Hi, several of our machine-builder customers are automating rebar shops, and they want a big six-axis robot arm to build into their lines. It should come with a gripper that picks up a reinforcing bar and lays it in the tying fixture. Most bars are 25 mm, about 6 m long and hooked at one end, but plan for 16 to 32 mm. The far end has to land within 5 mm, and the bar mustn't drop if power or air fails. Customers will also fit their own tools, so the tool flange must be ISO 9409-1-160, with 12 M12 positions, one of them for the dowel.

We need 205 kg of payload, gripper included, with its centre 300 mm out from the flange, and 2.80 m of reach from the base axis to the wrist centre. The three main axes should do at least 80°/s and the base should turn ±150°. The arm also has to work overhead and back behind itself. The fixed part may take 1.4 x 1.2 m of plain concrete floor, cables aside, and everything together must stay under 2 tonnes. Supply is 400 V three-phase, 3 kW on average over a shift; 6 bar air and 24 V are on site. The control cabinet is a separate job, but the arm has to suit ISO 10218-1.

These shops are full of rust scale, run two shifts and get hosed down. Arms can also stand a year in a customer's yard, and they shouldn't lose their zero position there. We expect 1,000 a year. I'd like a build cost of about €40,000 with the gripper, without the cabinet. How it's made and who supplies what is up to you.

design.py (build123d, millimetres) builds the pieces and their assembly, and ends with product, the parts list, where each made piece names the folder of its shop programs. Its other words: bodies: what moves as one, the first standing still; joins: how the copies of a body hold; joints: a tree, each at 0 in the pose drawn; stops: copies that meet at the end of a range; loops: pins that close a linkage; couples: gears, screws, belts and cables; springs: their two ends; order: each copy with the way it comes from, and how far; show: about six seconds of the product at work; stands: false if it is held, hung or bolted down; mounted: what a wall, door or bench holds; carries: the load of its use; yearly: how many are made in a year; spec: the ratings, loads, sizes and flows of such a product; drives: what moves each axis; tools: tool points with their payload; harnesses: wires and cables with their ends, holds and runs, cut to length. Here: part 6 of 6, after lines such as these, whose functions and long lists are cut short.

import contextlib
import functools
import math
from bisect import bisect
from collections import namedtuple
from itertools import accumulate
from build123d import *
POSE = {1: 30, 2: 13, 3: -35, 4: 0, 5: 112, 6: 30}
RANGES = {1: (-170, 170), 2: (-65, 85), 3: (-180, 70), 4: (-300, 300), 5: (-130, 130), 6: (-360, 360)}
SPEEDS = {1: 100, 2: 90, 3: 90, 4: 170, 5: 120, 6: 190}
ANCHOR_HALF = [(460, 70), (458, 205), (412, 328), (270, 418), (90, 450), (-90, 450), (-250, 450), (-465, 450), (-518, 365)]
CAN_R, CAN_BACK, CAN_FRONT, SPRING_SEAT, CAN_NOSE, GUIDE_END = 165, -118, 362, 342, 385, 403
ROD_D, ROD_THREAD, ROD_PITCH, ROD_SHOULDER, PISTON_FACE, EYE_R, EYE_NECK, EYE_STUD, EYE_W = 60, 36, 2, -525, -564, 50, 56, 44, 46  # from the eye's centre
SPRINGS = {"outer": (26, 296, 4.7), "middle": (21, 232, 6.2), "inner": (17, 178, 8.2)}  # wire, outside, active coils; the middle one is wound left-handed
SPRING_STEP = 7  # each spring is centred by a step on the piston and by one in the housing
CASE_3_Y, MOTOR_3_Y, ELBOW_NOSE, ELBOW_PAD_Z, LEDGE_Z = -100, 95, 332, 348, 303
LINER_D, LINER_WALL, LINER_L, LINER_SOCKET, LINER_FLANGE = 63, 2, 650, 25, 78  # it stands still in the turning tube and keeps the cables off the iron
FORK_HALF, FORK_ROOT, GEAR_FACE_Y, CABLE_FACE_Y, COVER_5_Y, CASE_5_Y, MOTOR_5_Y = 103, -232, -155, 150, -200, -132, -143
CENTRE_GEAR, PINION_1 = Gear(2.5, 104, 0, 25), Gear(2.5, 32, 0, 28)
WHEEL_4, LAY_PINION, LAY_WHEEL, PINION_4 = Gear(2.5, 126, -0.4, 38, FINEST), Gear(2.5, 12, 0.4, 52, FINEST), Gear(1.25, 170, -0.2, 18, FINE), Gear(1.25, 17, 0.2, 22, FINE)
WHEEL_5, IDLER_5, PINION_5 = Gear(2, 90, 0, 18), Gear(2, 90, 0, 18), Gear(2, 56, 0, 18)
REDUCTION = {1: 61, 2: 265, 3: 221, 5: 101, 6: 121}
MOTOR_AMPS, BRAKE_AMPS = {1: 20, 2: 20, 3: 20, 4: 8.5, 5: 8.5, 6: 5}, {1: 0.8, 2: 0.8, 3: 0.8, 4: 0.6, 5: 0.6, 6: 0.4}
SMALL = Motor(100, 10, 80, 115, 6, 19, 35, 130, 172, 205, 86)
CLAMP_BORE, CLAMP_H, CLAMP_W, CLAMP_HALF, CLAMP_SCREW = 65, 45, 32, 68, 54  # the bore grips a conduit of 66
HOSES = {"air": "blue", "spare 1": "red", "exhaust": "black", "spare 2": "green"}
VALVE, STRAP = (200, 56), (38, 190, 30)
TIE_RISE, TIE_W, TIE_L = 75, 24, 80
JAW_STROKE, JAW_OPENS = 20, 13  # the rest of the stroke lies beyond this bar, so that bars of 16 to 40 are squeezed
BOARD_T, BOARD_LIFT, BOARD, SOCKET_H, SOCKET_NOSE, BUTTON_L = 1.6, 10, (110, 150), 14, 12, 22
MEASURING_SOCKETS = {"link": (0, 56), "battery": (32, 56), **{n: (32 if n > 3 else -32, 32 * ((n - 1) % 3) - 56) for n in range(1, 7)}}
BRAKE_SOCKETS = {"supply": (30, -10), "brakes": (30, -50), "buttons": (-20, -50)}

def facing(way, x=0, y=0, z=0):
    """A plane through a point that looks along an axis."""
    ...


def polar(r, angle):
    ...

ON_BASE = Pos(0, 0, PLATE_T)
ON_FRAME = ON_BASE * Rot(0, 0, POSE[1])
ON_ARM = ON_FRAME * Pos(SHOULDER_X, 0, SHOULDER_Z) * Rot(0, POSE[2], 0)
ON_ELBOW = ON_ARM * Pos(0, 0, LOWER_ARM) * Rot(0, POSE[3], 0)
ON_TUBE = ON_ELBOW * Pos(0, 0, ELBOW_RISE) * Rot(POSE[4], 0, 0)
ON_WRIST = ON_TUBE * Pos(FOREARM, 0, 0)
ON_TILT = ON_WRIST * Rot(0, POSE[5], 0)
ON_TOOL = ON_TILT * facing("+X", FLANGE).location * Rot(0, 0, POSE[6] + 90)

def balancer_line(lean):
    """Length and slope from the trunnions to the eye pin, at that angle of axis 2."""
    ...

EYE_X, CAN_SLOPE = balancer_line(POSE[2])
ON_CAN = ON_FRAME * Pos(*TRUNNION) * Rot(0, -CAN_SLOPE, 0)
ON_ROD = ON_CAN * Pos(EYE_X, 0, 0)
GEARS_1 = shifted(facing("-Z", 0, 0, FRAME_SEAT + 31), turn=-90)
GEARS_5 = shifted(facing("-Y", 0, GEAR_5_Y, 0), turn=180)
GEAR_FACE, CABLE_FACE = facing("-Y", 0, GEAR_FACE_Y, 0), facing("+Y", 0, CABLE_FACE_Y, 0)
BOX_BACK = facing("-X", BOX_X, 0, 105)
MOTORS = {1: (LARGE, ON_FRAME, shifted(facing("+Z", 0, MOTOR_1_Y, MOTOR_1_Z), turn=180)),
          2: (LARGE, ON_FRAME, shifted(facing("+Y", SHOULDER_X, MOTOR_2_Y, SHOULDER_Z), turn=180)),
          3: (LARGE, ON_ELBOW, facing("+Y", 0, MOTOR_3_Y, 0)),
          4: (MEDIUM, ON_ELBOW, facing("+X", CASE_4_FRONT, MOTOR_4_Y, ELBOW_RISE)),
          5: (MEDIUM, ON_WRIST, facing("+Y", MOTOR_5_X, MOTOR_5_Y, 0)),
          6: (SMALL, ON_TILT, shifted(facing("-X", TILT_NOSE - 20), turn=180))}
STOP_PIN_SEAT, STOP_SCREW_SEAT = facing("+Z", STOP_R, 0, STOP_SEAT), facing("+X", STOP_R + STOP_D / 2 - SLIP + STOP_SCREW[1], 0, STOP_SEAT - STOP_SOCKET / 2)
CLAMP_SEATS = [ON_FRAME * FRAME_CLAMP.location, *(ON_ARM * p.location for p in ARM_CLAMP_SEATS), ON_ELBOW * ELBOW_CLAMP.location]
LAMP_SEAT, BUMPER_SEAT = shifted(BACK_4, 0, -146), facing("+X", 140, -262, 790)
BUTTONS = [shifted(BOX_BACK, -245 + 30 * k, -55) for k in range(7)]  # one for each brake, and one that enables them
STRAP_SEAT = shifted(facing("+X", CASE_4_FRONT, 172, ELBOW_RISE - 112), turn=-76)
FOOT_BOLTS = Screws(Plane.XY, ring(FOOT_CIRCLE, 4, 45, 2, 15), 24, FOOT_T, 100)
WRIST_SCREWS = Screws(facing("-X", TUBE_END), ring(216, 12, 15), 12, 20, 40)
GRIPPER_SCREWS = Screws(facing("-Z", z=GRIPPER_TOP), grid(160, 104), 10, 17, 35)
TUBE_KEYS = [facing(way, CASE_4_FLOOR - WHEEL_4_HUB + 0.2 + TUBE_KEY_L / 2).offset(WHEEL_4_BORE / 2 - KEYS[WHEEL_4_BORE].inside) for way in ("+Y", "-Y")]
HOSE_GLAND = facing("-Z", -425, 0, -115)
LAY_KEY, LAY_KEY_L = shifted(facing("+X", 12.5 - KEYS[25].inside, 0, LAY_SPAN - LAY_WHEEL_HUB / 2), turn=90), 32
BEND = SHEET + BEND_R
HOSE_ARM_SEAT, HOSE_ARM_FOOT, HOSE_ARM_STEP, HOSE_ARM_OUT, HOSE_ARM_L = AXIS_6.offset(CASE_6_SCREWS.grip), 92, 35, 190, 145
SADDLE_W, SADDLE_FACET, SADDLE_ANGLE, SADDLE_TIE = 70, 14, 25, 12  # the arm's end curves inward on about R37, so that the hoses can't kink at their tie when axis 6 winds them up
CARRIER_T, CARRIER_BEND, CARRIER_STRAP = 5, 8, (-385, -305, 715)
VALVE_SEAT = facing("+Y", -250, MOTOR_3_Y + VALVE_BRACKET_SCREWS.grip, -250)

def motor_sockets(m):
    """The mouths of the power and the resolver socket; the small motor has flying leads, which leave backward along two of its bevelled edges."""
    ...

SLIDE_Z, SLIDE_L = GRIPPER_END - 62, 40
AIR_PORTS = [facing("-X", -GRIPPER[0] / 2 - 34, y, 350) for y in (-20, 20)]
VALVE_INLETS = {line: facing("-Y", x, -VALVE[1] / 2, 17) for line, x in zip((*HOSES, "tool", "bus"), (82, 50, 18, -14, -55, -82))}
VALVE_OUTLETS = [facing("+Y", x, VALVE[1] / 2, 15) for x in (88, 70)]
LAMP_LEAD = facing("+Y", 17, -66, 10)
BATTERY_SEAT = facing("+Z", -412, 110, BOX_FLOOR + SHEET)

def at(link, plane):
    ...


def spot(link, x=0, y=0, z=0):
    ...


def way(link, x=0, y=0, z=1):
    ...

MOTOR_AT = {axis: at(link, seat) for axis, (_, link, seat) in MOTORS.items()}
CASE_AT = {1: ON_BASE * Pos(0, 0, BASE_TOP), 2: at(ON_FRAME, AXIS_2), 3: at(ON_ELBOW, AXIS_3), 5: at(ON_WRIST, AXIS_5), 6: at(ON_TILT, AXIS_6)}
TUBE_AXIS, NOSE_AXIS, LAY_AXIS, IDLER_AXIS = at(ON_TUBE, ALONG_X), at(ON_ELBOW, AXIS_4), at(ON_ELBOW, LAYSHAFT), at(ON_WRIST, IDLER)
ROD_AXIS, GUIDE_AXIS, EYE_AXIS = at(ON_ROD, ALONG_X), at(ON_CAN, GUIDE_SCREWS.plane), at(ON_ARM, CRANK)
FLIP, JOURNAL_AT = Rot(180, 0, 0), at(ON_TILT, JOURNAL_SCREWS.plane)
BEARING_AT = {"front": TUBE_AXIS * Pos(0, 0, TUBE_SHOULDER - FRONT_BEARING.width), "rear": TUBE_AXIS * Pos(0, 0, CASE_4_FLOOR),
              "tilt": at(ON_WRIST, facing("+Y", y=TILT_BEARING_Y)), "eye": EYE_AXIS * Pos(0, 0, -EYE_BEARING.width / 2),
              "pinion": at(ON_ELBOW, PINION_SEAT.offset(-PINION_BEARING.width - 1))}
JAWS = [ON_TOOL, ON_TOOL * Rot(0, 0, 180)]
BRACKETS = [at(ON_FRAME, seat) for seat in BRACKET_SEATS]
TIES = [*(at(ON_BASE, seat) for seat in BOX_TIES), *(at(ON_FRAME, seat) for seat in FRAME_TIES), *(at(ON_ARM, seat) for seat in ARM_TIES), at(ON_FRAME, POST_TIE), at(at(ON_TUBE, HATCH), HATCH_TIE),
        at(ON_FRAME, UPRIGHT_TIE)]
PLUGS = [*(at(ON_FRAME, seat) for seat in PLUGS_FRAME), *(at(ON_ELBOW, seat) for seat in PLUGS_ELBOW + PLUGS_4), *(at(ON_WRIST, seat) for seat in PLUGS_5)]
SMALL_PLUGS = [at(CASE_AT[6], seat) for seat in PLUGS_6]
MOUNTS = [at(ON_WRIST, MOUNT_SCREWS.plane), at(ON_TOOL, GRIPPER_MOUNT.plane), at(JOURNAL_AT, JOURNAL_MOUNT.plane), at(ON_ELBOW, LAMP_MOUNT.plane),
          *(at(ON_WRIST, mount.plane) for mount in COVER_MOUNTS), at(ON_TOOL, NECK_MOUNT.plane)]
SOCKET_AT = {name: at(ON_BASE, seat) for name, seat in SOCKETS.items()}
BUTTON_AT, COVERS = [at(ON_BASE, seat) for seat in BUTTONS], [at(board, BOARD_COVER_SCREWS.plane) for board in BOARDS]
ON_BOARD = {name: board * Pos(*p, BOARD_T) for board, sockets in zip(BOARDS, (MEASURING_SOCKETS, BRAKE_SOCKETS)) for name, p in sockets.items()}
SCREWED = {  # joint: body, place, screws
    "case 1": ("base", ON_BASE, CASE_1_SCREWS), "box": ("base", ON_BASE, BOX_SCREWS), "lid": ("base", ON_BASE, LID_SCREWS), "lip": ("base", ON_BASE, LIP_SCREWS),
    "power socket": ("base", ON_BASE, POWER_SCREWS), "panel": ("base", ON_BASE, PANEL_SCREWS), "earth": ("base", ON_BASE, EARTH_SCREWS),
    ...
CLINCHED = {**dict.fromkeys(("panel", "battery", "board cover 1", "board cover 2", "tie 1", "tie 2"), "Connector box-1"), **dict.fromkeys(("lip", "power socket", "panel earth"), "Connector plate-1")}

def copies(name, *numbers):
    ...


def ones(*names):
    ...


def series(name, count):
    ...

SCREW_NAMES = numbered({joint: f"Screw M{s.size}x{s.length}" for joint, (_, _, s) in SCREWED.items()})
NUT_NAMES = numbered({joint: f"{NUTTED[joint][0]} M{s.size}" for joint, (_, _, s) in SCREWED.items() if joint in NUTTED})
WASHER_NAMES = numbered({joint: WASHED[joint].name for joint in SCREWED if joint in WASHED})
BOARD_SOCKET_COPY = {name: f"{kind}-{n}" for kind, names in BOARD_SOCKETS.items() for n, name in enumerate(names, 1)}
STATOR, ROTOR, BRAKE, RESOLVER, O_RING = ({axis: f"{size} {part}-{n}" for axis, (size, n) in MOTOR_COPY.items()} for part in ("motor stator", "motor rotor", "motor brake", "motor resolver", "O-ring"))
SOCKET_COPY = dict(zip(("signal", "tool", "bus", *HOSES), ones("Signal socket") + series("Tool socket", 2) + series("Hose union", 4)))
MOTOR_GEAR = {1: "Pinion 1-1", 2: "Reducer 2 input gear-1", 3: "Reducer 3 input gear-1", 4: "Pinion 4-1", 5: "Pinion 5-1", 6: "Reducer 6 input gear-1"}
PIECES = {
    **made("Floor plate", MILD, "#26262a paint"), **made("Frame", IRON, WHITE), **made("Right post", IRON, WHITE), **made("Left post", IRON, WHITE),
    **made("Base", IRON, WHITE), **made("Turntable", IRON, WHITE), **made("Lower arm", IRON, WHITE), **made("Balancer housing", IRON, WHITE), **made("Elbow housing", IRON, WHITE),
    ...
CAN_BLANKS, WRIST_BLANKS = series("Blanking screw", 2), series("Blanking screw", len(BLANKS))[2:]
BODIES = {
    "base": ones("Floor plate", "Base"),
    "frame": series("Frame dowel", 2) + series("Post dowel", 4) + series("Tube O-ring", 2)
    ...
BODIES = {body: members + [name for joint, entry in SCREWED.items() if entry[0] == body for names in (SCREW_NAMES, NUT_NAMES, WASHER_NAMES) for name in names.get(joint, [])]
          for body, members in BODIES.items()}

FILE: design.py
PRESSED = [*((ROTOR[axis], MOTOR_GEAR[axis]) for axis in MOTORS), *((pin, "Floor plate-1") for pin in series("Guide pin", 2)), *((pin, "Turntable-1") for pin in series("Frame dowel", 2) + series("Post dowel", 4)),
           *((post, "Connector box-1") for post in series("Standoff", 8)), *((nut, sheet) for joint, sheet in CLINCHED.items() for nut in NUT_NAMES[joint]),
           *((part, "Elbow housing-1") for part in ones("Front bearing cup", "Rear bearing cup", "Front seal", "Case dowel", "Gear case")), *((part, "Gear case-1") for part in ones("Layshaft bearing cup") + series("Cover dowel", 2)),
           *((part, "Forearm tube-1") for part in ones("Front bearing cone", "Rear bearing cone", "Wheel 4")), *((part, "Layshaft-1") for part in ones("Layshaft wheel") + series("Layshaft bearing cone", 2)),
           *((part, "Wrist housing-1") for part in ones("Wrist dowel", "Idler axle", "Tilt bearing outer ring") + series("Plate dowel", 2)), *((part, "Rod guide-1") for part in series("Bush", 2) + ones("Rod seal")),
           *((part, "Gear cover-1") for part in ("Layshaft bearing cup-2", "Rear seal-1", "Pinion bearing cup-1")),
           *zip(series("Gripper dowel", 6), ones("Tool adapter", "Tool adapter", "Tool neck", "Tool neck", "Gripper", "Gripper")),
           ones("Idler bearing outer ring", "Idler"), ones("Idler bearing inner ring", "Idler axle"),
           ones("Tilt bearing inner ring", "Tilt journal"), ones("Tool dowel", "Turning disc"), ones("Eye bearing outer ring", "Rod eye"),
           ("Bush-3", "Trunnion bracket-1"), ("Bush-4", "Trunnion bracket-2")]
SOLDERED = {board: [BOARD_SOCKET_COPY[name] for name in sockets] for board, sockets in (("Measuring board-1", MEASURING_SOCKETS), ("Brake board-1", BRAKE_SOCKETS))}


def hinge(name, fixed, moving, place, axis=(0, 0, 1), **more):
    return {"name": name, "type": "hinge", "on": fixed, "moves": moving, "at": spot(place), "axis": way(place, *axis), **more}


LINKS = ["base", "frame", "lower arm", "elbow", "forearm", "tilt", "tool"]
AXES = {1: (ON_FRAME, (0, 0, 1)), 2: (ON_ARM, (0, 1, 0)), 3: (ON_ELBOW, (0, 1, 0)), 4: (ON_TUBE, (1, 0, 0)), 5: (ON_TILT, (0, 1, 0)), 6: (ON_TOOL, (0, 0, 1))}
JOINTS = [*(hinge(f"axis {n}", LINKS[n - 1], LINKS[n], *AXES[n], range=[end - POSE[n] for end in RANGES[n]]) for n in AXES),
          hinge("balancer swing", "frame", "balancer", ON_CAN, (0, 1, 0), range=[-15, 26]),
          hinge("balancer rod", "balancer", "rod", GUIDE_AXIS, type="slide", range=[math.floor(balancer_line(0)[0] - EYE_X), math.ceil(balancer_line(RANGES[2][1])[0] - EYE_X)]),
          *(hinge(f"motor {n}", SCREWED[f"motor {n}"][0], f"rotor {n}", MOTOR_AT[n], (0, 0, -1)) for n in MOTORS),
          hinge("centre gear", "frame", "centre gear", at(ON_FRAME, GEARS_1)), hinge("layshaft", "elbow", "layshaft", LAY_AXIS),
          hinge("idler", "forearm", "idler", IDLER_AXIS), hinge("input 5", "forearm", "input 5", at(ON_WRIST, GEARS_5)),
          *(hinge(f"jaw {n}", "tool", f"jaw {n}", place * Pos(0, 0, SLIDE_Z + 12), (0, 1, 0), type="slide", range=[0, JAW_OPENS])  # without a bar they close 7 further
            for n, place in enumerate(JAWS, 1))]


def geared(follows, drive, ratio, a, b, **more):
    return {"follows": follows, "drive": drive, "ratio": ratio, "between": ones(a, b), **more}


COUPLES = [geared("centre gear", "axis 1", -REDUCTION[1], "Reducer 1 centre gear", "Reducer 1 carrier", unit=True),
           geared("motor 1", "centre gear", -CENTRE_GEAR.teeth / PINION_1.teeth, "Pinion 1", "Reducer 1 centre gear"),
           geared("motor 2", "axis 2", -REDUCTION[2], "Reducer 2 input gear", "Reducer 2 carrier", unit=True),
           geared("motor 3", "axis 3", REDUCTION[3], "Reducer 3 input gear", "Reducer 3 carrier", unit=True),
           geared("layshaft", "axis 4", WHEEL_4.teeth / LAY_PINION.teeth, "Layshaft", "Wheel 4"),
           geared("motor 4", "layshaft", -LAY_WHEEL.teeth / PINION_4.teeth, "Pinion 4", "Layshaft wheel"),
           geared("input 5", "axis 5", -REDUCTION[5], "Reducer 5 input shaft", "Reducer 5 carrier", unit=True),
           geared("idler", "input 5", -WHEEL_5.teeth / IDLER_5.teeth, "Idler", "Wheel 5"),
           geared("motor 5", "idler", -IDLER_5.teeth / PINION_5.teeth, "Pinion 5", "Idler"),
           geared("motor 6", "axis 6", REDUCTION[6], "Reducer 6 input gear", "Reducer 6 carrier", unit=True)]
# With 205 kg, gripper included, 300 out from the flange, axis 2 holds at most 6600 N m after the balancer's help, at 40 degrees of lean.
TORQUES = {1: (4900, 12000), 2: (6750, 17500), 3: (4900, 12000), 4: (1400, 3000), 5: (1500, 3750), 6: (770, 1900)}  # motor x ratio x efficiency, or the reducer's rating if lower


# ---------------------------------------------------------------- order of assembly
def put(names, place=None, travel=0, axis=(0, 0, 1)):
    """A step: the copies come along the z axis of a place; from below it, if the travel is negative."""
    names = [names] if isinstance(names, str) else names
    return {"put": names, "from": way(place, *(math.copysign(1, travel) * v for v in axis)), "travel": abs(travel)} if place else {"put": names}


def screw_in(*joints):
    return [put(names[j], at(SCREWED[j][1], SCREWED[j][2].plane), SCREWED[j][2].length + 5) for j in joints for names in (WASHER_NAMES, SCREW_NAMES) if j in names]

def nuts_on(*joints):
    return [put(NUT_NAMES[j], at(SCREWED[j][1], SCREWED[j][2].plane), -15) for j in joints]


def from_the_side(names, place, s, lift):
    """Screws or washers that are brought in radially, one by one, and then pushed home."""
    seat = at(place, s.plane)
    return [{"put": [name], "path": [way(seat, 0, 0, lift), way(seat, *Vector(*p).normalized() * 250)]} for name, p in zip(names, s.points)]


def fasten(name, joint, travel):
    """A piece comes the way of its screws, and they follow."""
    return [put(name, at(SCREWED[joint][1], SCREWED[joint][2].plane), travel), *screw_in(joint)]


def group(name, *steps):
    return {"group": name, "steps": list(steps)}


def motor_steps(n):
    return [put([STATOR[n], ROTOR[n], BRAKE[n], RESOLVER[n]]), put(O_RING[n], MOTOR_AT[n], -70)]


def geared_motor(n):
    return group(f"motor {n}", *motor_steps(n), put(MOTOR_GEAR[n], MOTOR_AT[n], -70))


def fit_motor(n, travel):
    return [geared_motor(n), *fasten(f"@motor {n}", f"motor {n}", travel)]


def rings(name):
    return [f"{name} bearing {part}-1" for part in (("cup", "cone") if f"{name} bearing cup" in PIECES else ("outer ring", "inner ring"))]


def plug_in(*numbers):
    return [put(f"Oil plug-{n}", PLUGS[n - 1], 20) for n in numbers]


ORDER = [
    put("Floor plate-1"), put(series("Anchor", 2 * len(ANCHOR_HALF)), ON_BASE, 70), put(series("Guide pin", 2), ON_BASE, 40),
    group("turret", put("Turntable-1"), *fasten(ones("Reducer 1 case", "Reducer 1 carrier", "Reducer 1 centre gear"), "carrier 1", 60),
          group("base", put("Base-1"), put("Stop pin-1", ON_BASE, 90), put("Stop screw-1", at(ON_BASE, STOP_SCREW_SEAT), 40)), *fasten("@base", "case 1", 140),
          group("cable tube", put("Cable tube-1"), *(put(f"Tube O-ring-{n}", ON_BASE, -200) for n in (1, 2))),
          *fasten("@cable tube", "cable tube", 220), *fasten("Cable bracket-3", "tie 3", 100), *plug_in(1)),
    put("@turret", ON_BASE, 80), *from_the_side(series("Foot washer", 8), ON_BASE, FOOT_BOLTS, 110), *from_the_side(series("Foot bolt", 8), ON_BASE, FOOT_BOLTS, 160),
    group("box", put("Connector box-1"), put("Box wall-1", ON_BASE, 200), put(series("Standoff", 8), ON_BASE, -20), *nuts_on("panel", "battery", "board cover 1", "board cover 2", "tie 1", "tie 2")),
    put("@box", at(ON_BASE, BOX_BACK), 20), *screw_in("box", "earth"),
    *(group(f"board {n}", put(board), put(sockets, ON_BASE, 20)) for n, (board, sockets) in enumerate(SOLDERED.items(), 1)), *fasten("@board 1", "board 1", 200), *fasten("@board 2", "board 2", 200),
    put(series("Cover gasket", 2), ON_BASE, 200), *fasten("Measuring cover-1", "board cover 1", 200), *fasten("Brake cover-1", "board cover 2", 200),
    put(series("Board socket nut", len(ON_BOARD)), ON_BASE, 200), *fasten("Battery-1", "battery", 200),
    {"put": series("Cable bracket", 2), "path": [[0, 0, 5], [-40, 0, 0], [0, 0, 200]]}, *screw_in("tie 1", "tie 2"),
    group("panel", put("Connector plate-1"), *nuts_on("lip", "power socket", "panel earth"), *screw_in("panel earth"),
          put(series("Release button", len(BUTTONS)) + ones("Drain coupling"), SOCKET_AT["air"], 30), put(series("Button nut", len(BUTTONS)) + ones("Drain nut"), SOCKET_AT["air"], -30)),
    put("Panel gasket-1", SOCKET_AT["air"], 20), *fasten("@panel", "panel", 30), *fasten("Power socket-1", "power socket", 30),
    put(list(SOCKET_COPY.values()), SOCKET_AT["air"], 30), put(series("Panel nut", 5) + series("Tool socket nut", 2), SOCKET_AT["air"], -20),
    put(series("Frame dowel", 2) + series("Post dowel", 4), ON_BASE, 40), *fasten("Frame-1", "upright", 60), {"put": SCREW_NAMES["toe"], "path": [way(ON_FRAME, 0, 0, -100), way(ON_FRAME, 200, 0, 0)]},
    *fasten("Cable bracket-8", "tie 8", 40), *plug_in(2, 3), *fasten("Right post-1", "right post", 20),
    group("left post", put("Left post-1"), *fasten("Cable bracket-6", "tie 6", 40)), *fasten("@left post", "left post", 20),
    *fasten(ones("Reducer 2 case", "Reducer 2 carrier"), "case 2", 90), *fasten("Damper-1", "damper 1", 60), *fasten("Damper-2", "damper 2", 60),
    *fasten("Lower arm-1", "carrier 2", 60), *fasten("Bumper-1", "bumper", 30), *fit_motor(2, 140), *fasten("Cable bracket-4", "tie 4", 40),
    group("guide", put("Rod guide-1"), put("Bush-1", GUIDE_AXIS, -50), put("Bush-2", GUIDE_AXIS, 60), put("Rod seal-1", GUIDE_AXIS, 20)),
    group("piston", put("Piston rod-1"), put("Piston-1", ROD_AXIS, -90), put("Piston nut-1", ROD_AXIS, -50)),
    group("eye", put("Rod eye-1"), put(rings("Eye"), EYE_AXIS, 50)),
    *(group(f"trunnion {n}", put(f"Trunnion bracket-{n}"), put(f"Bush-{n + 2}", BRACKETS[n - 1], 50)) for n in (1, 2)),
    # A press holds the piston against the springs until the eye pin is in
    group("balancer", put("Balancer housing-1"), put(CAN_BLANKS, ROD_AXIS, 20), *fasten("@guide", "guide", 220), put(ones("Outer spring", "Middle spring", "Inner spring"), ROD_AXIS, -480), put("@piston", ROD_AXIS, -560),
          *fasten("Rear plate-1", "rear plate", 30), *fasten("Rear cap-1", "rear cap", 30), put("@eye", ROD_AXIS, 50), put("Eye spacer-1", EYE_AXIS, 30), put("Eye spacer-2", EYE_AXIS, -30),
          put("@trunnion 1", BRACKETS[0], 50), put("@trunnion 2", BRACKETS[1], 50)),
    put("@balancer", ON_FRAME, 600, (-0.6, 0, 0.8)), *screw_in("trunnion 1"), {"put": SCREW_NAMES["trunnion 2"], "path": [way(ON_FRAME, -58, 0, 0), way(ON_FRAME, 0, 200, 0)]}, *fasten("Eye pin-1", "eye pin", 230),
    geared_motor(1), {"put": ["@motor 1"], "path": [way(ON_FRAME, 0, 0, 70), way(ON_FRAME, 0, 300, 0)]}, *screw_in("motor 1"),
    group("layshaft", put("Layshaft-1"), put("Layshaft key-1", at(LAY_AXIS, LAY_KEY), 20), put("Layshaft wheel-1", LAY_AXIS, 70),
          put("Layshaft bearing cone-1", LAY_AXIS, -30), put("Layshaft bearing cone-2", LAY_AXIS, 30)),
    # The inner cone reaches under wheel 4, and the layshaft wheel over the nut: they are meshed on the bench and go in as one, and the nut draws wheel 4 home
    group("gear set", put("Wheel 4-1"), put("Tube nut-1", NOSE_AXIS, -30), put("@layshaft", ON_ELBOW, 120, (0, 1, 0))),
    group("gear cover", put("Gear cover-1"), put("Layshaft shim-1", LAY_AXIS, -90), put("Layshaft bearing cup-2", LAY_AXIS, -90),
          put(ones("Pinion bearing cup", "Pinion bearing needles"), LAY_AXIS, -90), put("Rear seal-1", LAY_AXIS, 30)),
    group("liner", put("Liner flange-1"), put("Liner-1", NOSE_AXIS, 40)),
    group("upper arm", put("Elbow housing-1"), put(rings("Front"), NOSE_AXIS, 80), put("Front seal-1", NOSE_AXIS, 30), put("Forearm tube-1", NOSE_AXIS, 690),
          put("Preload ring-1", NOSE_AXIS, -190), put(rings("Rear"), NOSE_AXIS, -190), put("Case dowel-1", LAY_AXIS, 40), *fasten("Gear case-1", "gear case", 180), put("Layshaft bearing cup-1", LAY_AXIS, 70),
          *({"put": [f"Tube key-{n}"], "path": [way(at(ON_TUBE, seat), 0, 0, 15), way(ON_TUBE, -140, 0, 0)]} for n, seat in enumerate(TUBE_KEYS, 1)),
          put("@gear set", NOSE_AXIS, -160), put(series("Cover dowel", 2), LAY_AXIS, 20),
          *fasten("@gear cover", "gear cover", 110), *fit_motor(4, 130), *fasten(ones("Reducer 3 case", "Reducer 3 carrier"), "case 3", 90), *fit_motor(3, 190),
          *fasten("Damper-3", "damper 3", 50), *fasten("Damper-4", "damper 4", 50), *plug_in(4, 5, 6, 7),
          *fasten("Cable bridge-1", "bridge", 30), *fasten("Cable strap-1", "strap", 20), *fasten("Valve bracket-1", "valve bracket", 20), *fasten("Valve-1", "valve", 40), *nuts_on("valve"),
          *fasten("@liner", "liner", LINER_L + 20), *fasten("Cable cap-1", "cable cap", 100), *fasten("Signal lamp-1", "lamp", 20), *fasten("Tie mount-4", "tie mount 4", 20)),
    put("@upper arm", CASE_AT[3], -80), *screw_in("carrier 3"), *fasten("Cable bracket-5", "tie 5", 40),
    group("motor 6", *motor_steps(6), put(MOTOR_GEAR[6], MOTOR_AT[6], -50), put(ones("Reducer 6 case", "Reducer 6 carrier"), CASE_AT[6], 70), *screw_in("motor 6"),
          *(put(f"Small oil plug-{n}", place, 20) for n, place in enumerate(SMALL_PLUGS, 1))),
    group("motor 5", *motor_steps(5), put("Motor plate-1", MOTOR_AT[5], -50), *screw_in("motor 5"), put("Pinion 5-1", MOTOR_AT[5], -40)),
    group("idler", put("Idler-1"), put(rings("Idler"), IDLER_AXIS, 30), put("Bore circlip-1", IDLER_AXIS, 15)),
    group("tilt", put("Tilt housing-1"), *fasten("@motor 6", "case 6", 240), *fasten("Hose arm-1", "hose arm", 60), *fasten("Motor cap-1", "motor cap", 40),
          *fasten("Turning disc-1", "disc", 20), put("Tool dowel-1", ON_TOOL, 20)),
    group("wrist", put("Wrist housing-1"), put(WRIST_BLANKS, TUBE_AXIS, 20), put("Wrist dowel-1", TUBE_AXIS, -20),
          *fasten("Wrist buffer-1", "buffer 1", 140), *fasten("Wrist buffer-2", "buffer 2", 140), put(rings("Tilt"), BEARING_AT["tilt"], 60), put("@tilt", TUBE_AXIS, 340),
          *fasten("Tilt journal-1", "journal", 90), *fasten(ones("Reducer 5 case", "Reducer 5 carrier", "Reducer 5 input shaft"), "case 5", 100), *screw_in("carrier 5"),
          put("Idler axle-1", IDLER_AXIS, 40), put(series("Plate dowel", 2), IDLER_AXIS, 40), *fasten("@motor 5", "motor plate", 250),
          put("@idler", IDLER_AXIS, 30), put("Axle circlip-1", IDLER_AXIS, 15), put("Wheel 5-1", IDLER_AXIS, 30), put("Axle circlip-2", IDLER_AXIS, 15),
          *fasten("Wrist cover-1", "wrist cover", 40), *plug_in(8, 9), *fasten("Tie mount-1", "tie mount 1", 40), *fasten("Tie mount-3", "tie mount 3", 40), put("Hose gland-1", at(ON_WRIST, HOSE_GLAND), 30)),
    put("@wrist", TUBE_AXIS, 40), *from_the_side(SCREW_NAMES["wrist"], ON_TUBE, WRIST_SCREWS, 46), *fasten("Hose carrier-1", "hose carrier", 20), *fasten("Carrier doubler-1", "doubler", 20),
    *(put(f"Clamp saddle-{n}", CLAMP_SEATS[n - 1], 30) for n in (1, 2, 3, 4)),
    *fasten("Tool adapter-1", "adapter", 30), put(copies("Gripper dowel", 1, 2), ON_TOOL, 20), put("Tool neck-1", ON_TOOL, 20), put(copies("Gripper dowel", 3, 4), ON_TOOL, 20),
    *fasten("Gripper plate-1", "neck", 20), *screw_in("neck side"), group("gripper", put(ones("Gripper") + series("Base jaw", 2)), put(copies("Gripper dowel", 5, 6), ON_TOOL, -20)),
    put("@gripper", ON_TOOL, 30), *from_the_side(SCREW_NAMES["gripper"], ON_TOOL, GRIPPER_SCREWS, 50),
    *fasten("Tie mount-2", "tie mount 2", 20), *fasten("Tie mount-7", "tie mount 7", 20), *fasten("Jaw-1", "jaw 1", 70),
    *(step for n in (1, 2, 3, 4) for step in fasten(f"Clamp cap-{n}", f"clamp {n}", 50)), *nuts_on("clamp 1"),
    group("hatch", put("Hatch-1"), *fasten("Cable bracket-7", "tie 7", 40)), *fasten("@hatch", "hatch", 90), *fasten("Cable cover-1", "cable cover", 40),
    *fasten("Tie mount-5", "tie mount 5", 20), *fasten("Tie mount-6", "tie mount 6", 20),
    put("Lid gasket-1", ON_BASE, 20), *fasten("Box lid-1", "lid", 20), *screw_in("lip"),
    *fasten("Power plug-1", "hood", 30), put("Reinforcing bar-1", JAWS[1], 30, (0, 1, 0)), *fasten("Jaw-2", "jaw 2", 70), *screw_in(*(f"jaw {n} end {k}" for n in (1, 2) for k in (1, 2)))]

# ---------------------------------------------------------------- wiring
# The cabinet, with the six drivers, the safety board and the stop buttons, is left out; its floor cables end open.
# 400 V three-phase, one driver a motor: 20 A (60 peak) to motors 1 to 3, 8.5 A (22) to 4 and 5, 5 A (13) to 6; power cable, motor harness.
# 24 V 4 A for the brakes: power cable, brake board, motor harness. At a stop, two monitored contactors in series cut the drivers and both poles of this rail, and the springs brake.
# The signal lamp takes 0.04 A beside brake 4; its leads share that plug's 1.5 mm2 crimp contacts with the brake's.
# 24 V 1 A for release by hand: power cable, brake board, button lead. A brake lifts only while its own button and the enabling one are both held, one in each pole.
# Every rail has its fuse or breaker in the cabinet. Screens end all round on the plugs' shells, and reach the box through the boards' mounts.
# 24 V 0.3 A for the measuring board, which feeds and reads six resolvers and the chain of thermistors: signal cable. Without it, the board counts turns by short pulses,
# on 0.3 mA from the battery's 7.2 V: 16 months of standstill.
# 24 V 0.2 A and the fieldbus for the valve, 6 bar air, its exhaust and two spare lines: hose package.
def plug(copy, place, kind, **more):
    return {"on": copy, "by": kind, "at": spot(place), "out": way(place), **more}


def board_plug(name, kind, **more):
    return plug(BOARD_SOCKET_COPY[name], ON_BOARD[name] * Pos(0, 0, SOCKET_H + SOCKET_NOSE), kind, **more)


def hold(place, along=(1, 0, 0), **by):
    return {**by, "at": spot(place), "along": way(place, *along)}


def on_bracket(n, bundle, y=0):
    return hold(TIES[n - 1] * Pos(TIE_L - 25, y, TIE_RISE + bundle / 2), tie=f"Cable bracket-{n}")


def on_mount(n, bundle=10):
    return hold(MOUNTS[n - 1] * Pos(-16, 0, 8 + bundle / 2), tie=f"Tie mount-{n}")


def past(link, *points):
    return [spot(link, *p) for p in points]


def run(start, length, end, *points, cover=None):
    return {"via": [start, length, *points, end], **({"cover": cover} if cover else {})}


def straight_through(kind, nets, start="plug", end="floor", **more):
    return {"kind": kind, "from": start, "to": end, "cores": [[net, str(pin), str(pin), colour, 0.3] for pin, (net, colour) in enumerate(zip(nets, CORE_COLOURS), 1)], **more}


CORE_COLOURS = ["white", "brown", "green", "yellow", "grey", "pink", "blue", "red"]
INSIDE = {name: place * Pos(0, 0, -14 if name == "power" else -16) * FLIP for name, place in SOCKET_AT.items()}
POWER_NETS = [*(f"{phase}{n}" if phase != "PE" else phase for n in MOTORS for phase in ("U", "V", "W", "PE")), "+24V_BRAKE", "0V_BRAKE", "+24V_HAND", "0V_HAND", "PE", "PE"]
SIGNAL_NETS, TOOL_NETS, BUS_NETS = ["+24V", "GND", "TXP", "TXN", "RXP", "RXN"], ["+24V_NODE", "+24V_VALVE", "0V_NODE", "0V_VALVE"], ["TD+", "RD+", "TD-", "RD-"]
PLUG_EXITS = {1: (0, 0, 1), 3: (0, 0, -1), 5: (-1, 0, 0)}  # angled plugs, in the motor's frame
INLINE = [at(ON_WRIST, facing("-X", -242, FORK_HALF + 20 + r, z)) for r, z in ((11, -54), (8, -30))]  # the plug pairs of motor 6 lie on the cheek, under the cable cover


def inline_ends(harness, turn=Location()):
    return {name: plug("Wrist housing-1", place * turn, kind, mates=f"{harness}.{name}") for name, place, kind in zip(("motor 6", "resolver 6"), INLINE, ("M17 6", "M12 8"))}


def motor_ends(n):
    power, resolver = (at(MOTOR_AT[n], mouth) for mouth in motor_sockets(MOTORS[n][0]))
    angled = {"exit": way(MOTOR_AT[n], *PLUG_EXITS[n]), "row": way(MOTOR_AT[n], 0, 1, 0)} if n in PLUG_EXITS else {}
    ends = {f"motor {n}": plug(RESOLVER[n], power, "M23 6" if n < 4 else "M17 6", **angled), f"resolver {n}": plug(RESOLVER[n], resolver, "M12 8", **angled)}
    return {**(inline_ends("Motor 6 leads") if n == 6 else ends), f"input {n}": board_plug(n, "M12 8", keyed="numbered sleeves and stepped lengths")}


MOTOR_PINS = ((1, "black"), (2, "brown"), (6, "grey"), (3, "green-yellow"))


def motor_wires(n):
    size = "4 mm2 PTFE 600 V flex" if n < 4 else "1.5 mm2 PTFE 600 V flex"
    phases = [[POWER_NETS[4 * n - 4 + k], f"power.{4 * n - 3 + k}", f"motor {n}.{pin}", f"{size} {colour}", MOTOR_AMPS[n] * (k < 3)] for k, (pin, colour) in enumerate(MOTOR_PINS)]
    return [*phases, [f"BRAKE{n}", f"brakes.{n}", f"motor {n}.4", "0.5 mm2 PTFE flex red", BRAKE_AMPS[n]], ["0V_BRAKE", f"brakes.{n + 6}", f"motor {n}.5", "0.5 mm2 PTFE flex blue", BRAKE_AMPS[n]]]


def resolver_nets(n):
    """Four twisted pairs: excitation, sine, cosine, and the thermistor, which lies in series with those of the other motors."""
    return [f"EXC{1 + n // 4}P", f"EXC{1 + n // 4}N", f"SIN{n}P", f"SIN{n}N", f"COS{n}P", f"COS{n}N", f"PTC{n - 1}", f"PTC{n}" if n < 6 else "GND"]


def resolver_cable(n):
    return straight_through("4x2x0.14 screened twisted pair robot cable", resolver_nets(n), f"input {n}", f"resolver {n}")


def earth_end(joint, out):
    _, place, s = SCREWED[joint]
    return {"on": SCREW_NAMES[joint][0], "by": "ring M6", "at": spot(at(place, s.plane), *s.points[0], s.grip), "out": out, "row": way(at(place, s.plane))}


MOTOR_HARNESS = {
    "name": "Motor harness", "after": "Jaw-1",
    "ends": {"power": plug("Power socket-1", INSIDE["power"], "spring", pins={str(k + 1): spot(INSIDE["power"], 13 * (k // 4 - 3.5), 9 * (k % 4 - 1.5)) for k in range(len(POWER_NETS))}),
             "earth": earth_end("earth", [0, 1, 0]), "panel earth": earth_end("panel earth", [0, 0, -1]),
             "brake supply": board_plug("supply", "M12 power 4"), "brakes": board_plug("brakes", "M12 12", keyed="pins here, sleeves on the button lead"),
             "lamp": plug("Signal lamp-1", at(at(ON_ELBOW, LAMP_SEAT), LAMP_LEAD), "lead", pitch=1), **{name: end for n in MOTORS for name, end in motor_ends(n).items()}},
    "holds": {"power fork": hold(ON_BASE * Pos(-505, -70, 105)), "signal fork": hold(ON_BASE * Pos(-480, 75, 172), (0, -1, 0)), "base": on_bracket(1, 22), "post": on_bracket(6, 14),
              "turntable": on_bracket(3, 28), "arm foot": on_bracket(4, 28), "arm head": on_bracket(5, 28),
              "bridge": hold(ON_ELBOW * Pos(162, -105, ELBOW_PAD_Z + 18), (0, 1, 0), tie="Cable bridge-1"), "branch": hold(ON_ELBOW * Pos(162, 85, ELBOW_PAD_Z + 13), (0, 1, 0), tie="Cable bridge-1"),
              "strap": hold(at(ON_ELBOW, STRAP_SEAT) * Pos(STRAP[0] + BEND + 6, 0, 20 - STRAP[1]), (0, 0, -1), tie="Cable strap-1"),
              "tube": on_bracket(7, 12, 7), "upright": on_bracket(8, 19), "gear cover": on_mount(4, 4)},
    "runs": [run("power", 85, "power fork"), run("power fork", 175, "earth"), run("power fork", 190, "panel earth"), run("power fork", 165, "brake supply"), run("power fork", 210, "brakes", cover="sleeve"),
             run("power fork", 130, "base", cover="ties"),
             *(run("signal fork", length, f"input {n}") for n, length in zip(MOTORS, (135, 155, 190, 110, 135, 170))), run("base", 200, "signal fork", *past(ON_BASE, (-465, -10, 150)), cover="ties"),
             run("base", 825, "post", *past(ON_BASE, (-120, -20, 100)), *past(ON_FRAME, (-25, -20, 170), (-25, -20, 340)), cover="sleeve"),
             run("post", 460, "motor 1", *past(ON_FRAME, (-50, 60, 720), (-115, 170, 730)), cover="sleeve"), run("post", 425, "resolver 1", *past(ON_FRAME, (-50, 60, 720), (-115, 125, 730))),
             run("post", 590, "motor 2", *past(ON_FRAME, (0, 80, 706), (50, 330, 756)), cover="sleeve"), run("post", 660, "resolver 2", *past(ON_FRAME, (0, 80, 754), (50, 330, 804))),
             # The cables for motors 3 to 6 rise unsleeved and greased along axis 1 to a bracket high on the upright, so that each twists by itself over 0.6 m: 285 degrees a metre.
             run("base", 975, "upright", *past(ON_BASE, (-110, -40, 60)), *past(ON_FRAME, (18, -26, 170), (24, -22, 345), (22, 20, 520))),
             run("upright", 500, "turntable", *past(ON_FRAME, (20, 42, 695), (60, -8, 695), (70, -18, 600), (48, -55, 485)), cover="sleeve"),
             run("turntable", 665, "arm foot", *past(ON_FRAME, (130, -290, 490), (240, -350, 630), (325, -335, 770)), cover="conduit 21"),
             run("arm foot", 1080, "arm head", *past(ON_ARM, (0, -330, 650)), cover="sleeve"),
             run("arm head", 675, "bridge", *past(ON_ELBOW, (70, -325, 10), (135, -320, 170), (160, -230, 320)), cover="conduit 21"), run("bridge", 191, "branch", cover="sleeve"),
             run("branch", 510, "motor 3", *past(ON_ELBOW, (175, 170, 280), (150, 190, 74)), cover="sleeve"), run("branch", 570, "resolver 3", *past(ON_ELBOW, (175, 170, 280), (150, 190, 26))),
             run("branch", 340, "motor 4", *past(ON_ELBOW, (180, 240, 246)), cover="sleeve"), run("branch", 325, "resolver 4", *past(ON_ELBOW, (170, 240, 294))),
             run("branch", 770, "strap", *past(ON_ELBOW, (130, 160, 290), (40, 150, 170), (-80, 150, 110), (-160, 180, 40)), cover="sleeve"),
             run("strap", 280, "gear cover", *past(ON_ELBOW, (-385, 175, 110)), cover="sleeve"), run("gear cover", 220, "lamp", *past(ON_ELBOW, (-342, 100, 345)), cover="sleeve"),
             run("strap", 1340, "tube", *past(ON_ELBOW, (-490, 110, 30), (-520, 20, 100), (-430, 5, 165), (-320, 5, 200), (200, 0, 200)), cover="sleeve"),
             run("tube", 420, "motor 5", *past(ON_WRIST, (-470, 45, 20)), cover="sleeve"), run("tube", 420, "resolver 5", *past(ON_WRIST, (-470, 45, -20))),
             run("tube", 503, "motor 6", *past(ON_WRIST, (-470, 45, -10)), cover="sleeve"), run("tube", 513, "resolver 6", *past(ON_WRIST, (-470, 45, 5)))],
    "wires": [*(wire for n in MOTORS for wire in motor_wires(n)), ["PE", "power.29", "earth.1", "4 mm2 green-yellow"], ["PE", "power.30", "panel earth.1", "4 mm2 green-yellow"],
              ["BRAKE4", "motor 4.4", "lamp.1", "0.25 mm2 PTFE flex red", 0.04], ["0V_BRAKE", "motor 4.5", "lamp.2", "0.25 mm2 PTFE flex blue", 0.04],
              *([POWER_NETS[23 + pin], f"power.{24 + pin}", f"brake supply.{pin}", f"1 mm2 PTFE {colour}", sum(BRAKE_AMPS.values())] for pin, colour in enumerate(("red", "blue", "orange", "white"), 1))],
    "cables": [resolver_cable(n) for n in MOTORS]}

# The leads of motor 6 go ahead of it through the cable way, and lie in the 21 deep corners of its room while it slides in.
# They are tied to the journal, and wind round axis 5 like a clock spring.
WRIST_LOOP = [spot(at(ON_WRIST, CABLE_FACE), *polar(r, angle), y) for angle, r, y in ((190, 66, -8), (235, 72, 0), (280, 72, 6), (325, 72, 10), (370, 72, 12), (415, 72, 12), (455, 72, 10))]
MOTOR_6_LEADS = {
    "name": "Motor 6 leads", "after": "Jaw-1",
    "ends": {**{name: plug(STATOR[6], at(MOTOR_AT[6], mouth), "lead", pitch=1) for name, mouth in zip(("winding", "input 6"), motor_sockets(SMALL))},
             **inline_ends("Motor harness", FLIP)},
    "holds": {"journal": on_mount(3), "cheek": on_mount(1)},
    "runs": [run("winding", 180, "journal", *past(MOTOR_AT[6], (-52, -22, 72), (-95, -8, 95)), cover="sleeve"), run("input 6", 180, "journal", *past(MOTOR_AT[6], (-52, 22, 72), (-95, 8, 95))),
             run("journal", 520, "cheek", *WRIST_LOOP, cover="sleeve"), run("cheek", 72, "motor 6", cover="sleeve"), run("cheek", 87, "resolver 6")],
    "wires": [[net, end.replace("motor 6", "winding"), end, *rest] for net, _, end, *rest in motor_wires(6)], "cables": [resolver_cable(6)]}

ENABLE = len(BUTTONS)
BUTTON_LEAD = {
    "name": "Button lead", "after": "Jaw-1",
    "ends": {"board": board_plug("buttons", "M12 12", keyed="sleeves here, pins on the motor harness"),
             **{f"button {n}": plug(f"Release button-{n}", place * Pos(0, 0, -BUTTON_L) * FLIP, "solder", pitch=5) for n, place in enumerate(BUTTON_AT, 1)}},
    "holds": {"fork": hold(ON_BASE * Pos(-520, -155, 165))},
    "runs": [run("board", 130, "fork", cover="sleeve"), *(run("fork", length, f"button {n}", cover="shrink") for n, length in enumerate((120, 90, 70, 60, 70, 90, 120), 1))],
    "wires": [*([f"BRAKE{n}", f"board.{n}", f"button {n}.2", "0.5 mm2 PTFE red", BRAKE_AMPS[n]] for n in MOTORS),
              *(["HAND", f"board.{7 + n // 2}" if n % 2 else f"button {n - 1}.1", f"button {n}.1", "0.5 mm2 PTFE orange", BRAKE_AMPS[1]] for n in MOTORS),
              ["0V_BRAKE", "board.11", f"button {ENABLE}.1", "0.5 mm2 PTFE blue", BRAKE_AMPS[1]], ["0V_HAND", "board.12", f"button {ENABLE}.2", "0.5 mm2 PTFE white", BRAKE_AMPS[1]]]}

# The oil of axis 1 runs out from the lowest point of its reducer to a coupling on the connector plate
DRAIN_HOSE = {
    "name": "Drain hose", "after": "Jaw-1",
    "ends": {"reducer": plug("Reducer 1 case-1", CASE_AT[1] * Pos(*polar(186, 215), -38) * FLIP, "fitting"), "coupling": plug("Drain coupling-1", INSIDE["drain"], "fitting")},
    "runs": [run("reducer", 500, "coupling", *past(ON_BASE, (-260, -105, 60), (-400, -90, 55)))], "cables": [{"kind": "black PU hose", "d": 10, "from": "reducer", "to": "coupling"}]}

SIGNAL_LEAD = {
    "name": "Signal lead", "after": "Jaw-1",
    "ends": {"socket": plug("Signal socket-1", INSIDE["signal"], "solder", pitch=3), "link": board_plug("link", "M12 12")},
    "runs": [run("socket", 110, "link")], "cables": [straight_through("6x0.25 screened cable", SIGNAL_NETS, "socket", "link")]}

BATTERY_AMPS = 0.0003
BATTERY_LEAD = {
    "name": "Battery lead", "after": "Jaw-1",
    "ends": {"battery": plug("Battery-1", at(ON_BASE, BATTERY_SEAT.offset(38)), "lead"), "back-up": board_plug("battery", "M12 power 4")},
    "runs": [run("battery", 190, "back-up", cover="twisted")], "wires": [["BATT", "battery.1", "back-up.1", "AWG22 red", BATTERY_AMPS], ["GND", "battery.2", "back-up.2", "AWG22 black", BATTERY_AMPS]]}

LINES = [*HOSES, "tool", "bus"]
VALVE_AT = at(ON_ELBOW, VALVE_SEAT)
CONDUIT, HOSE_OUTSIDE = "conduit 50", 17
TOOL_CABLE = straight_through("4x0.75 robot cable", TOOL_NETS, "tool in", "tool out", d=8)
BUS_CABLE = straight_through("4x0.34 screened robot cable", BUS_NETS, "bus in", "bus out", d=7)
HOSE_PACKAGE = {
    "name": "Hose package", "after": "Jaw-1",
    "ends": {**{f"{line} in": plug(SOCKET_COPY[line], INSIDE[line], "fitting" if line in HOSES else "solder") for line in LINES},
             **{f"{line} out": plug("Valve-1", at(VALVE_AT, VALVE_INLETS[line]), "fitting" if line in HOSES else "M12 4", keyed="by colour and coding") for line in LINES}},
    "holds": {"box fork": hold(ON_BASE * Pos(-430, 25, 115)), "box": on_bracket(2, 50),
              **{name: hold(ON_FRAME * Pos(sum(CARRIER_STRAP[:2]) / 2, y, 895), (0, -1, 0), tie="Hose carrier-1") for name, y in (("carrier end", -75), ("carrier", -240))},
              **{f"clamp {n}": hold(seat * Pos(0, 0, CLAMP_H), (0, 1, 0), by=f"Clamp cap-{n}") for n, seat in enumerate(CLAMP_SEATS, 1)},
              "top": hold(ON_ELBOW * Pos(275, 85, ELBOW_PAD_Z + 27), (0, 1, 0), tie="Cable bridge-1"), "valve fork": hold(ON_ELBOW * Pos(-150, 200, 0), (-0.6, 0, -0.8))},
    "runs": [*(run("box fork", 163 if line in HOSES else 180, f"{line} in") for line in LINES), run("box fork", 41, "box", cover="ties"),
             run("box", 1860, "carrier end", *past(ON_BASE, (-150, 25, 45)),
                 *past(ON_FRAME, (0, 20, 160), (0, 20, 350), (-72, 68, 480), (-250, 200, 570), (-345, 360, 700), (-345, 270, 840), (-345, 80, 895)), cover="ties"),
             run("carrier end", 166, "carrier", cover="ties"), run("carrier", 565, "clamp 1", *past(ON_FRAME, (-330, -400, 840), (-200, -470, 730)), cover="ties"),
             run("clamp 1", 900, "clamp 2", *past(ON_FRAME, (190, -485, 665), (335, -530, 790)), cover=CONDUIT), run("clamp 2", 491, "clamp 3", cover=CONDUIT),
             run("clamp 3", 1020, "clamp 4", *past(ON_ELBOW, (90, -520, -70), (240, -430, 110), (275, -320, 290)), cover=CONDUIT), run("clamp 4", 274, "top", cover="ties"),
             run("top", 750, "valve fork", *past(ON_ELBOW, (170, 205, 385), (-40, 195, 325), (-125, 190, 170)), cover="ties"),
             *(run("valve fork", length, f"{line} out") for line, length in zip(LINES, (255, 260, 270, 285, 290, 320)))],
    "cables": [*({"kind": f"{colour} rubber hose", "d": HOSE_OUTSIDE, "from": f"{line} in", "to": f"{line} out"} for line, colour in HOSES.items()), TOOL_CABLE, BUS_CABLE]}

# Outside the wrist the hoses are tied along the cable cover, bend over axis 5 to the hose arm, and hang from it in a short bight that axis 6 winds round the tool's neck
GRIPPER_HOSES = {
    "name": "Gripper hoses", "after": "Jaw-1",
    "ends": {**{f"{move} valve": plug("Valve-1", at(VALVE_AT, port), "fitting") for move, port in zip(("open", "breathe"), VALVE_OUTLETS)},
             **{f"{move} port": plug("Gripper-1", at(ON_TOOL, port), "fitting") for move, port in zip(("open", "breathe"), AIR_PORTS)}},
    "holds": {"tail": hold(ON_ELBOW * Pos(-380, MOTOR_3_Y - 6, -194), (-1, 0, 2), tie="Valve bracket-1"), "hatch": on_bracket(7, 14, -7),
              "cheek": on_mount(5, 12), "axis 5": on_mount(6, 12), "neck": on_mount(7, 12), "gripper": on_mount(2),
              "arm": hold(at(ON_TILT, HOSE_ARM_SEAT) * Pos(HOSE_ARM_OUT + 7, 0, HOSE_ARM_L - SADDLE_TIE), (0, 0, 1), tie="Hose arm-1")},
    "runs": [*(run("tail", length, f"{move} valve", *past(ON_ELBOW, (-310, 100, -325), (-215, 114, -355))) for move, length in (("open", 375), ("breathe", 350))),
             run("tail", 1380, "hatch", *past(ON_ELBOW, (-450, 70, -80), (-530, 10, 40), (-510, -12, 130), (-430, -12, 170), (-320, -12, 200), (200, -12, 200)), cover="ties"),
             run("hatch", 770, "cheek", *past(ON_WRIST, (-500, -10, 0), (-425, 0, -90), (-425, 0, -160), (-420, 80, -215), (-395, 190, -110)), cover="ties"),
             run("cheek", 258, "axis 5", cover="ties"),
             run("axis 5", 343, "arm", cover="blue spiral"),
             run("arm", 800, "neck", *past(ON_TOOL, (-100, -175, 200), (-50, -220, 270), (0, -200, 150), (0, -130, 45)), cover="blue spiral"),
             run("neck", 530, "gripper", *past(ON_TOOL, (60, -62, 132), (68, 55, 134), (-50, 66, 136), (-135, 30, 165)), cover="ties"),
             *(run("gripper", 165, f"{move} port") for move in ("open", "breathe"))],
    "cables": [{"kind": "blue PU hose", "d": 6, "from": f"{move} valve", "to": f"{move} port"} for move in ("open", "breathe")]}

FLOOR_END = -1040


def floor_cable(line, by, start, length, y, cable, end=FLOOR_END, **more):
    """From a socket down to the floor, where it goes on to the cabinet."""
    return {"name": f"Floor {line}", "after": "Power plug-1", "runs": [run("plug", length, "floor")], "cables": [{**cable, "from": "plug", "to": "floor"}],
            "ends": {"plug": plug(SOCKET_COPY.get(line, "Power socket-1"), SOCKET_AT[line] * Pos(0, 0, start), by, **more), "floor": {"by": "open", "at": [end, y, 16], "out": [1, 0, 0]}}}


CORE_AMPS = [0 if net == "PE" else MOTOR_AMPS.get(k // 4 + 1, sum(BRAKE_AMPS.values())) for k, net in enumerate(POWER_NETS)]
POWER_CORES = [[net, str(k), str(k), "green-yellow" if net == "PE" else "black 10 mm2" if amps > 10 else "black", amps] for k, (net, amps) in enumerate(zip(POWER_NETS, CORE_AMPS), 1)]
FLOOR_CABLES = [floor_cable("power", "heavy-duty 30", 120, 459, -90, {"kind": "30x2.5 screened cable", "d": 32, "cores": POWER_CORES}, FLOOR_END - 110, drawn="Power plug-1", amps=40, mm2=10),
                floor_cable("signal", "M23 12", 20, 415, 190, straight_through("6x0.25 screened cable", SIGNAL_NETS, d=9)),
                floor_cable("tool", "M12 4", 20, 410, 105, TOOL_CABLE, keyed="A-coded"), floor_cable("bus", "M12 4", 20, 426, 125, BUS_CABLE, keyed="D-coded"),
                floor_cable("air", "fitting", 20, 464, 0, {"kind": "black rubber hose", "d": HOSE_OUTSIDE})]
HARNESSES = [MOTOR_HARNESS, MOTOR_6_LEADS, BUTTON_LEAD, DRAIN_HOSE, SIGNAL_LEAD, BATTERY_LEAD, HOSE_PACKAGE, GRIPPER_HOSES, *FLOOR_CABLES]

product = {
    "name": "Rebar-handling six-axis arm, 205 kg, 2.80 m",
    "yearly": 1000,
    "pieces": PIECES,
    "bodies": BODIES,
    "joins": [*([a, b, "press"] for a, b in PRESSED), *([socket, board, "solder"] for board, sockets in SOLDERED.items() for socket in sockets), ["Liner-1", "Liner flange-1", "glue"],
              ["Box wall-1", "Connector box-1", "weld"]],  # one tight TIG seam from outside, dressed flush under the gaskets
    "joints": JOINTS,
    "loops": [{"between": ["rod", "lower arm"], "at": spot(EYE_AXIS), "axis": way(EYE_AXIS)}],
    "couples": COUPLES,
    "stops": [{"joint": f"jaw {n}", "at": end, "between": pair} for n in (1, 2) for end, pair in ((0, [f"Jaw-{n}", "Reinforcing bar-1"]), (JAW_OPENS, [f"Base jaw-{n}", "Gripper-1"]))],
    "springs": [{"copy": f"{name.capitalize()} spring-1", "from": ["rod", spot(ON_ROD, PISTON_FACE + k * SPRING_STEP)], "to": ["balancer", spot(ON_CAN, SPRING_SEAT + k * SPRING_STEP)]}
                for k, name in enumerate(SPRINGS)],
    "drives": [*({"joint": f"axis {n}", "by": [STATOR[n], ROTOR[n]], "rated": TORQUES[n][0], "peak": TORQUES[n][1], "speed": SPEEDS[n], "brake": True} for n in AXES),
               *({"joint": f"jaw {n}", "by": ["Gripper-1", f"Base jaw-{n}"], "rated": 2000, "peak": 2600, "speed": 60} for n in (1, 2))],
    "tools": [{"on": "Turning disc-1", "at": spot(ON_TOOL), "payload_kg": 205}],
    "carries": [{"on": ["Turning disc-1"], "newtons": 2010}],
    "harnesses": HARNESSES,
    "order": ORDER,
    "show": [{"move": {"axis 1": 14, "axis 6": 14, "axis 3": 10, "axis 5": -10}, "seconds": 1},
             {"move": {"axis 1": -6, "axis 2": 17, "axis 3": 26, "axis 5": -43, "axis 6": -6}, "seconds": 1.6},
             {"move": {"jaw 1": JAW_OPENS, "jaw 2": JAW_OPENS}, "seconds": 0.4},
             {"move": {"jaw 1": 0, "jaw 2": 0}, "seconds": 0.4},
             {"move": {"axis 1": 45, "axis 2": -5, "axis 3": 20, "axis 4": 14, "axis 5": -60, "axis 6": 48}, "seconds": 1.6},
             {"move": {f"axis {n}": 0 for n in AXES}, "seconds": 1.4}],
    "stands": False,
    "mounted": ones("Floor plate") + series("Anchor", 2 * len(ANCHOR_HALF)),
    # The arm's 1260 kg, plus the floor plate with its anchors (390) and, as an estimate, hose package, gripper and bar (105).
    "spec": {"grams": 1755000, "volts": 400, "watts": 3000, "mates": [["Turning disc-1", "PCD 160"]]}}
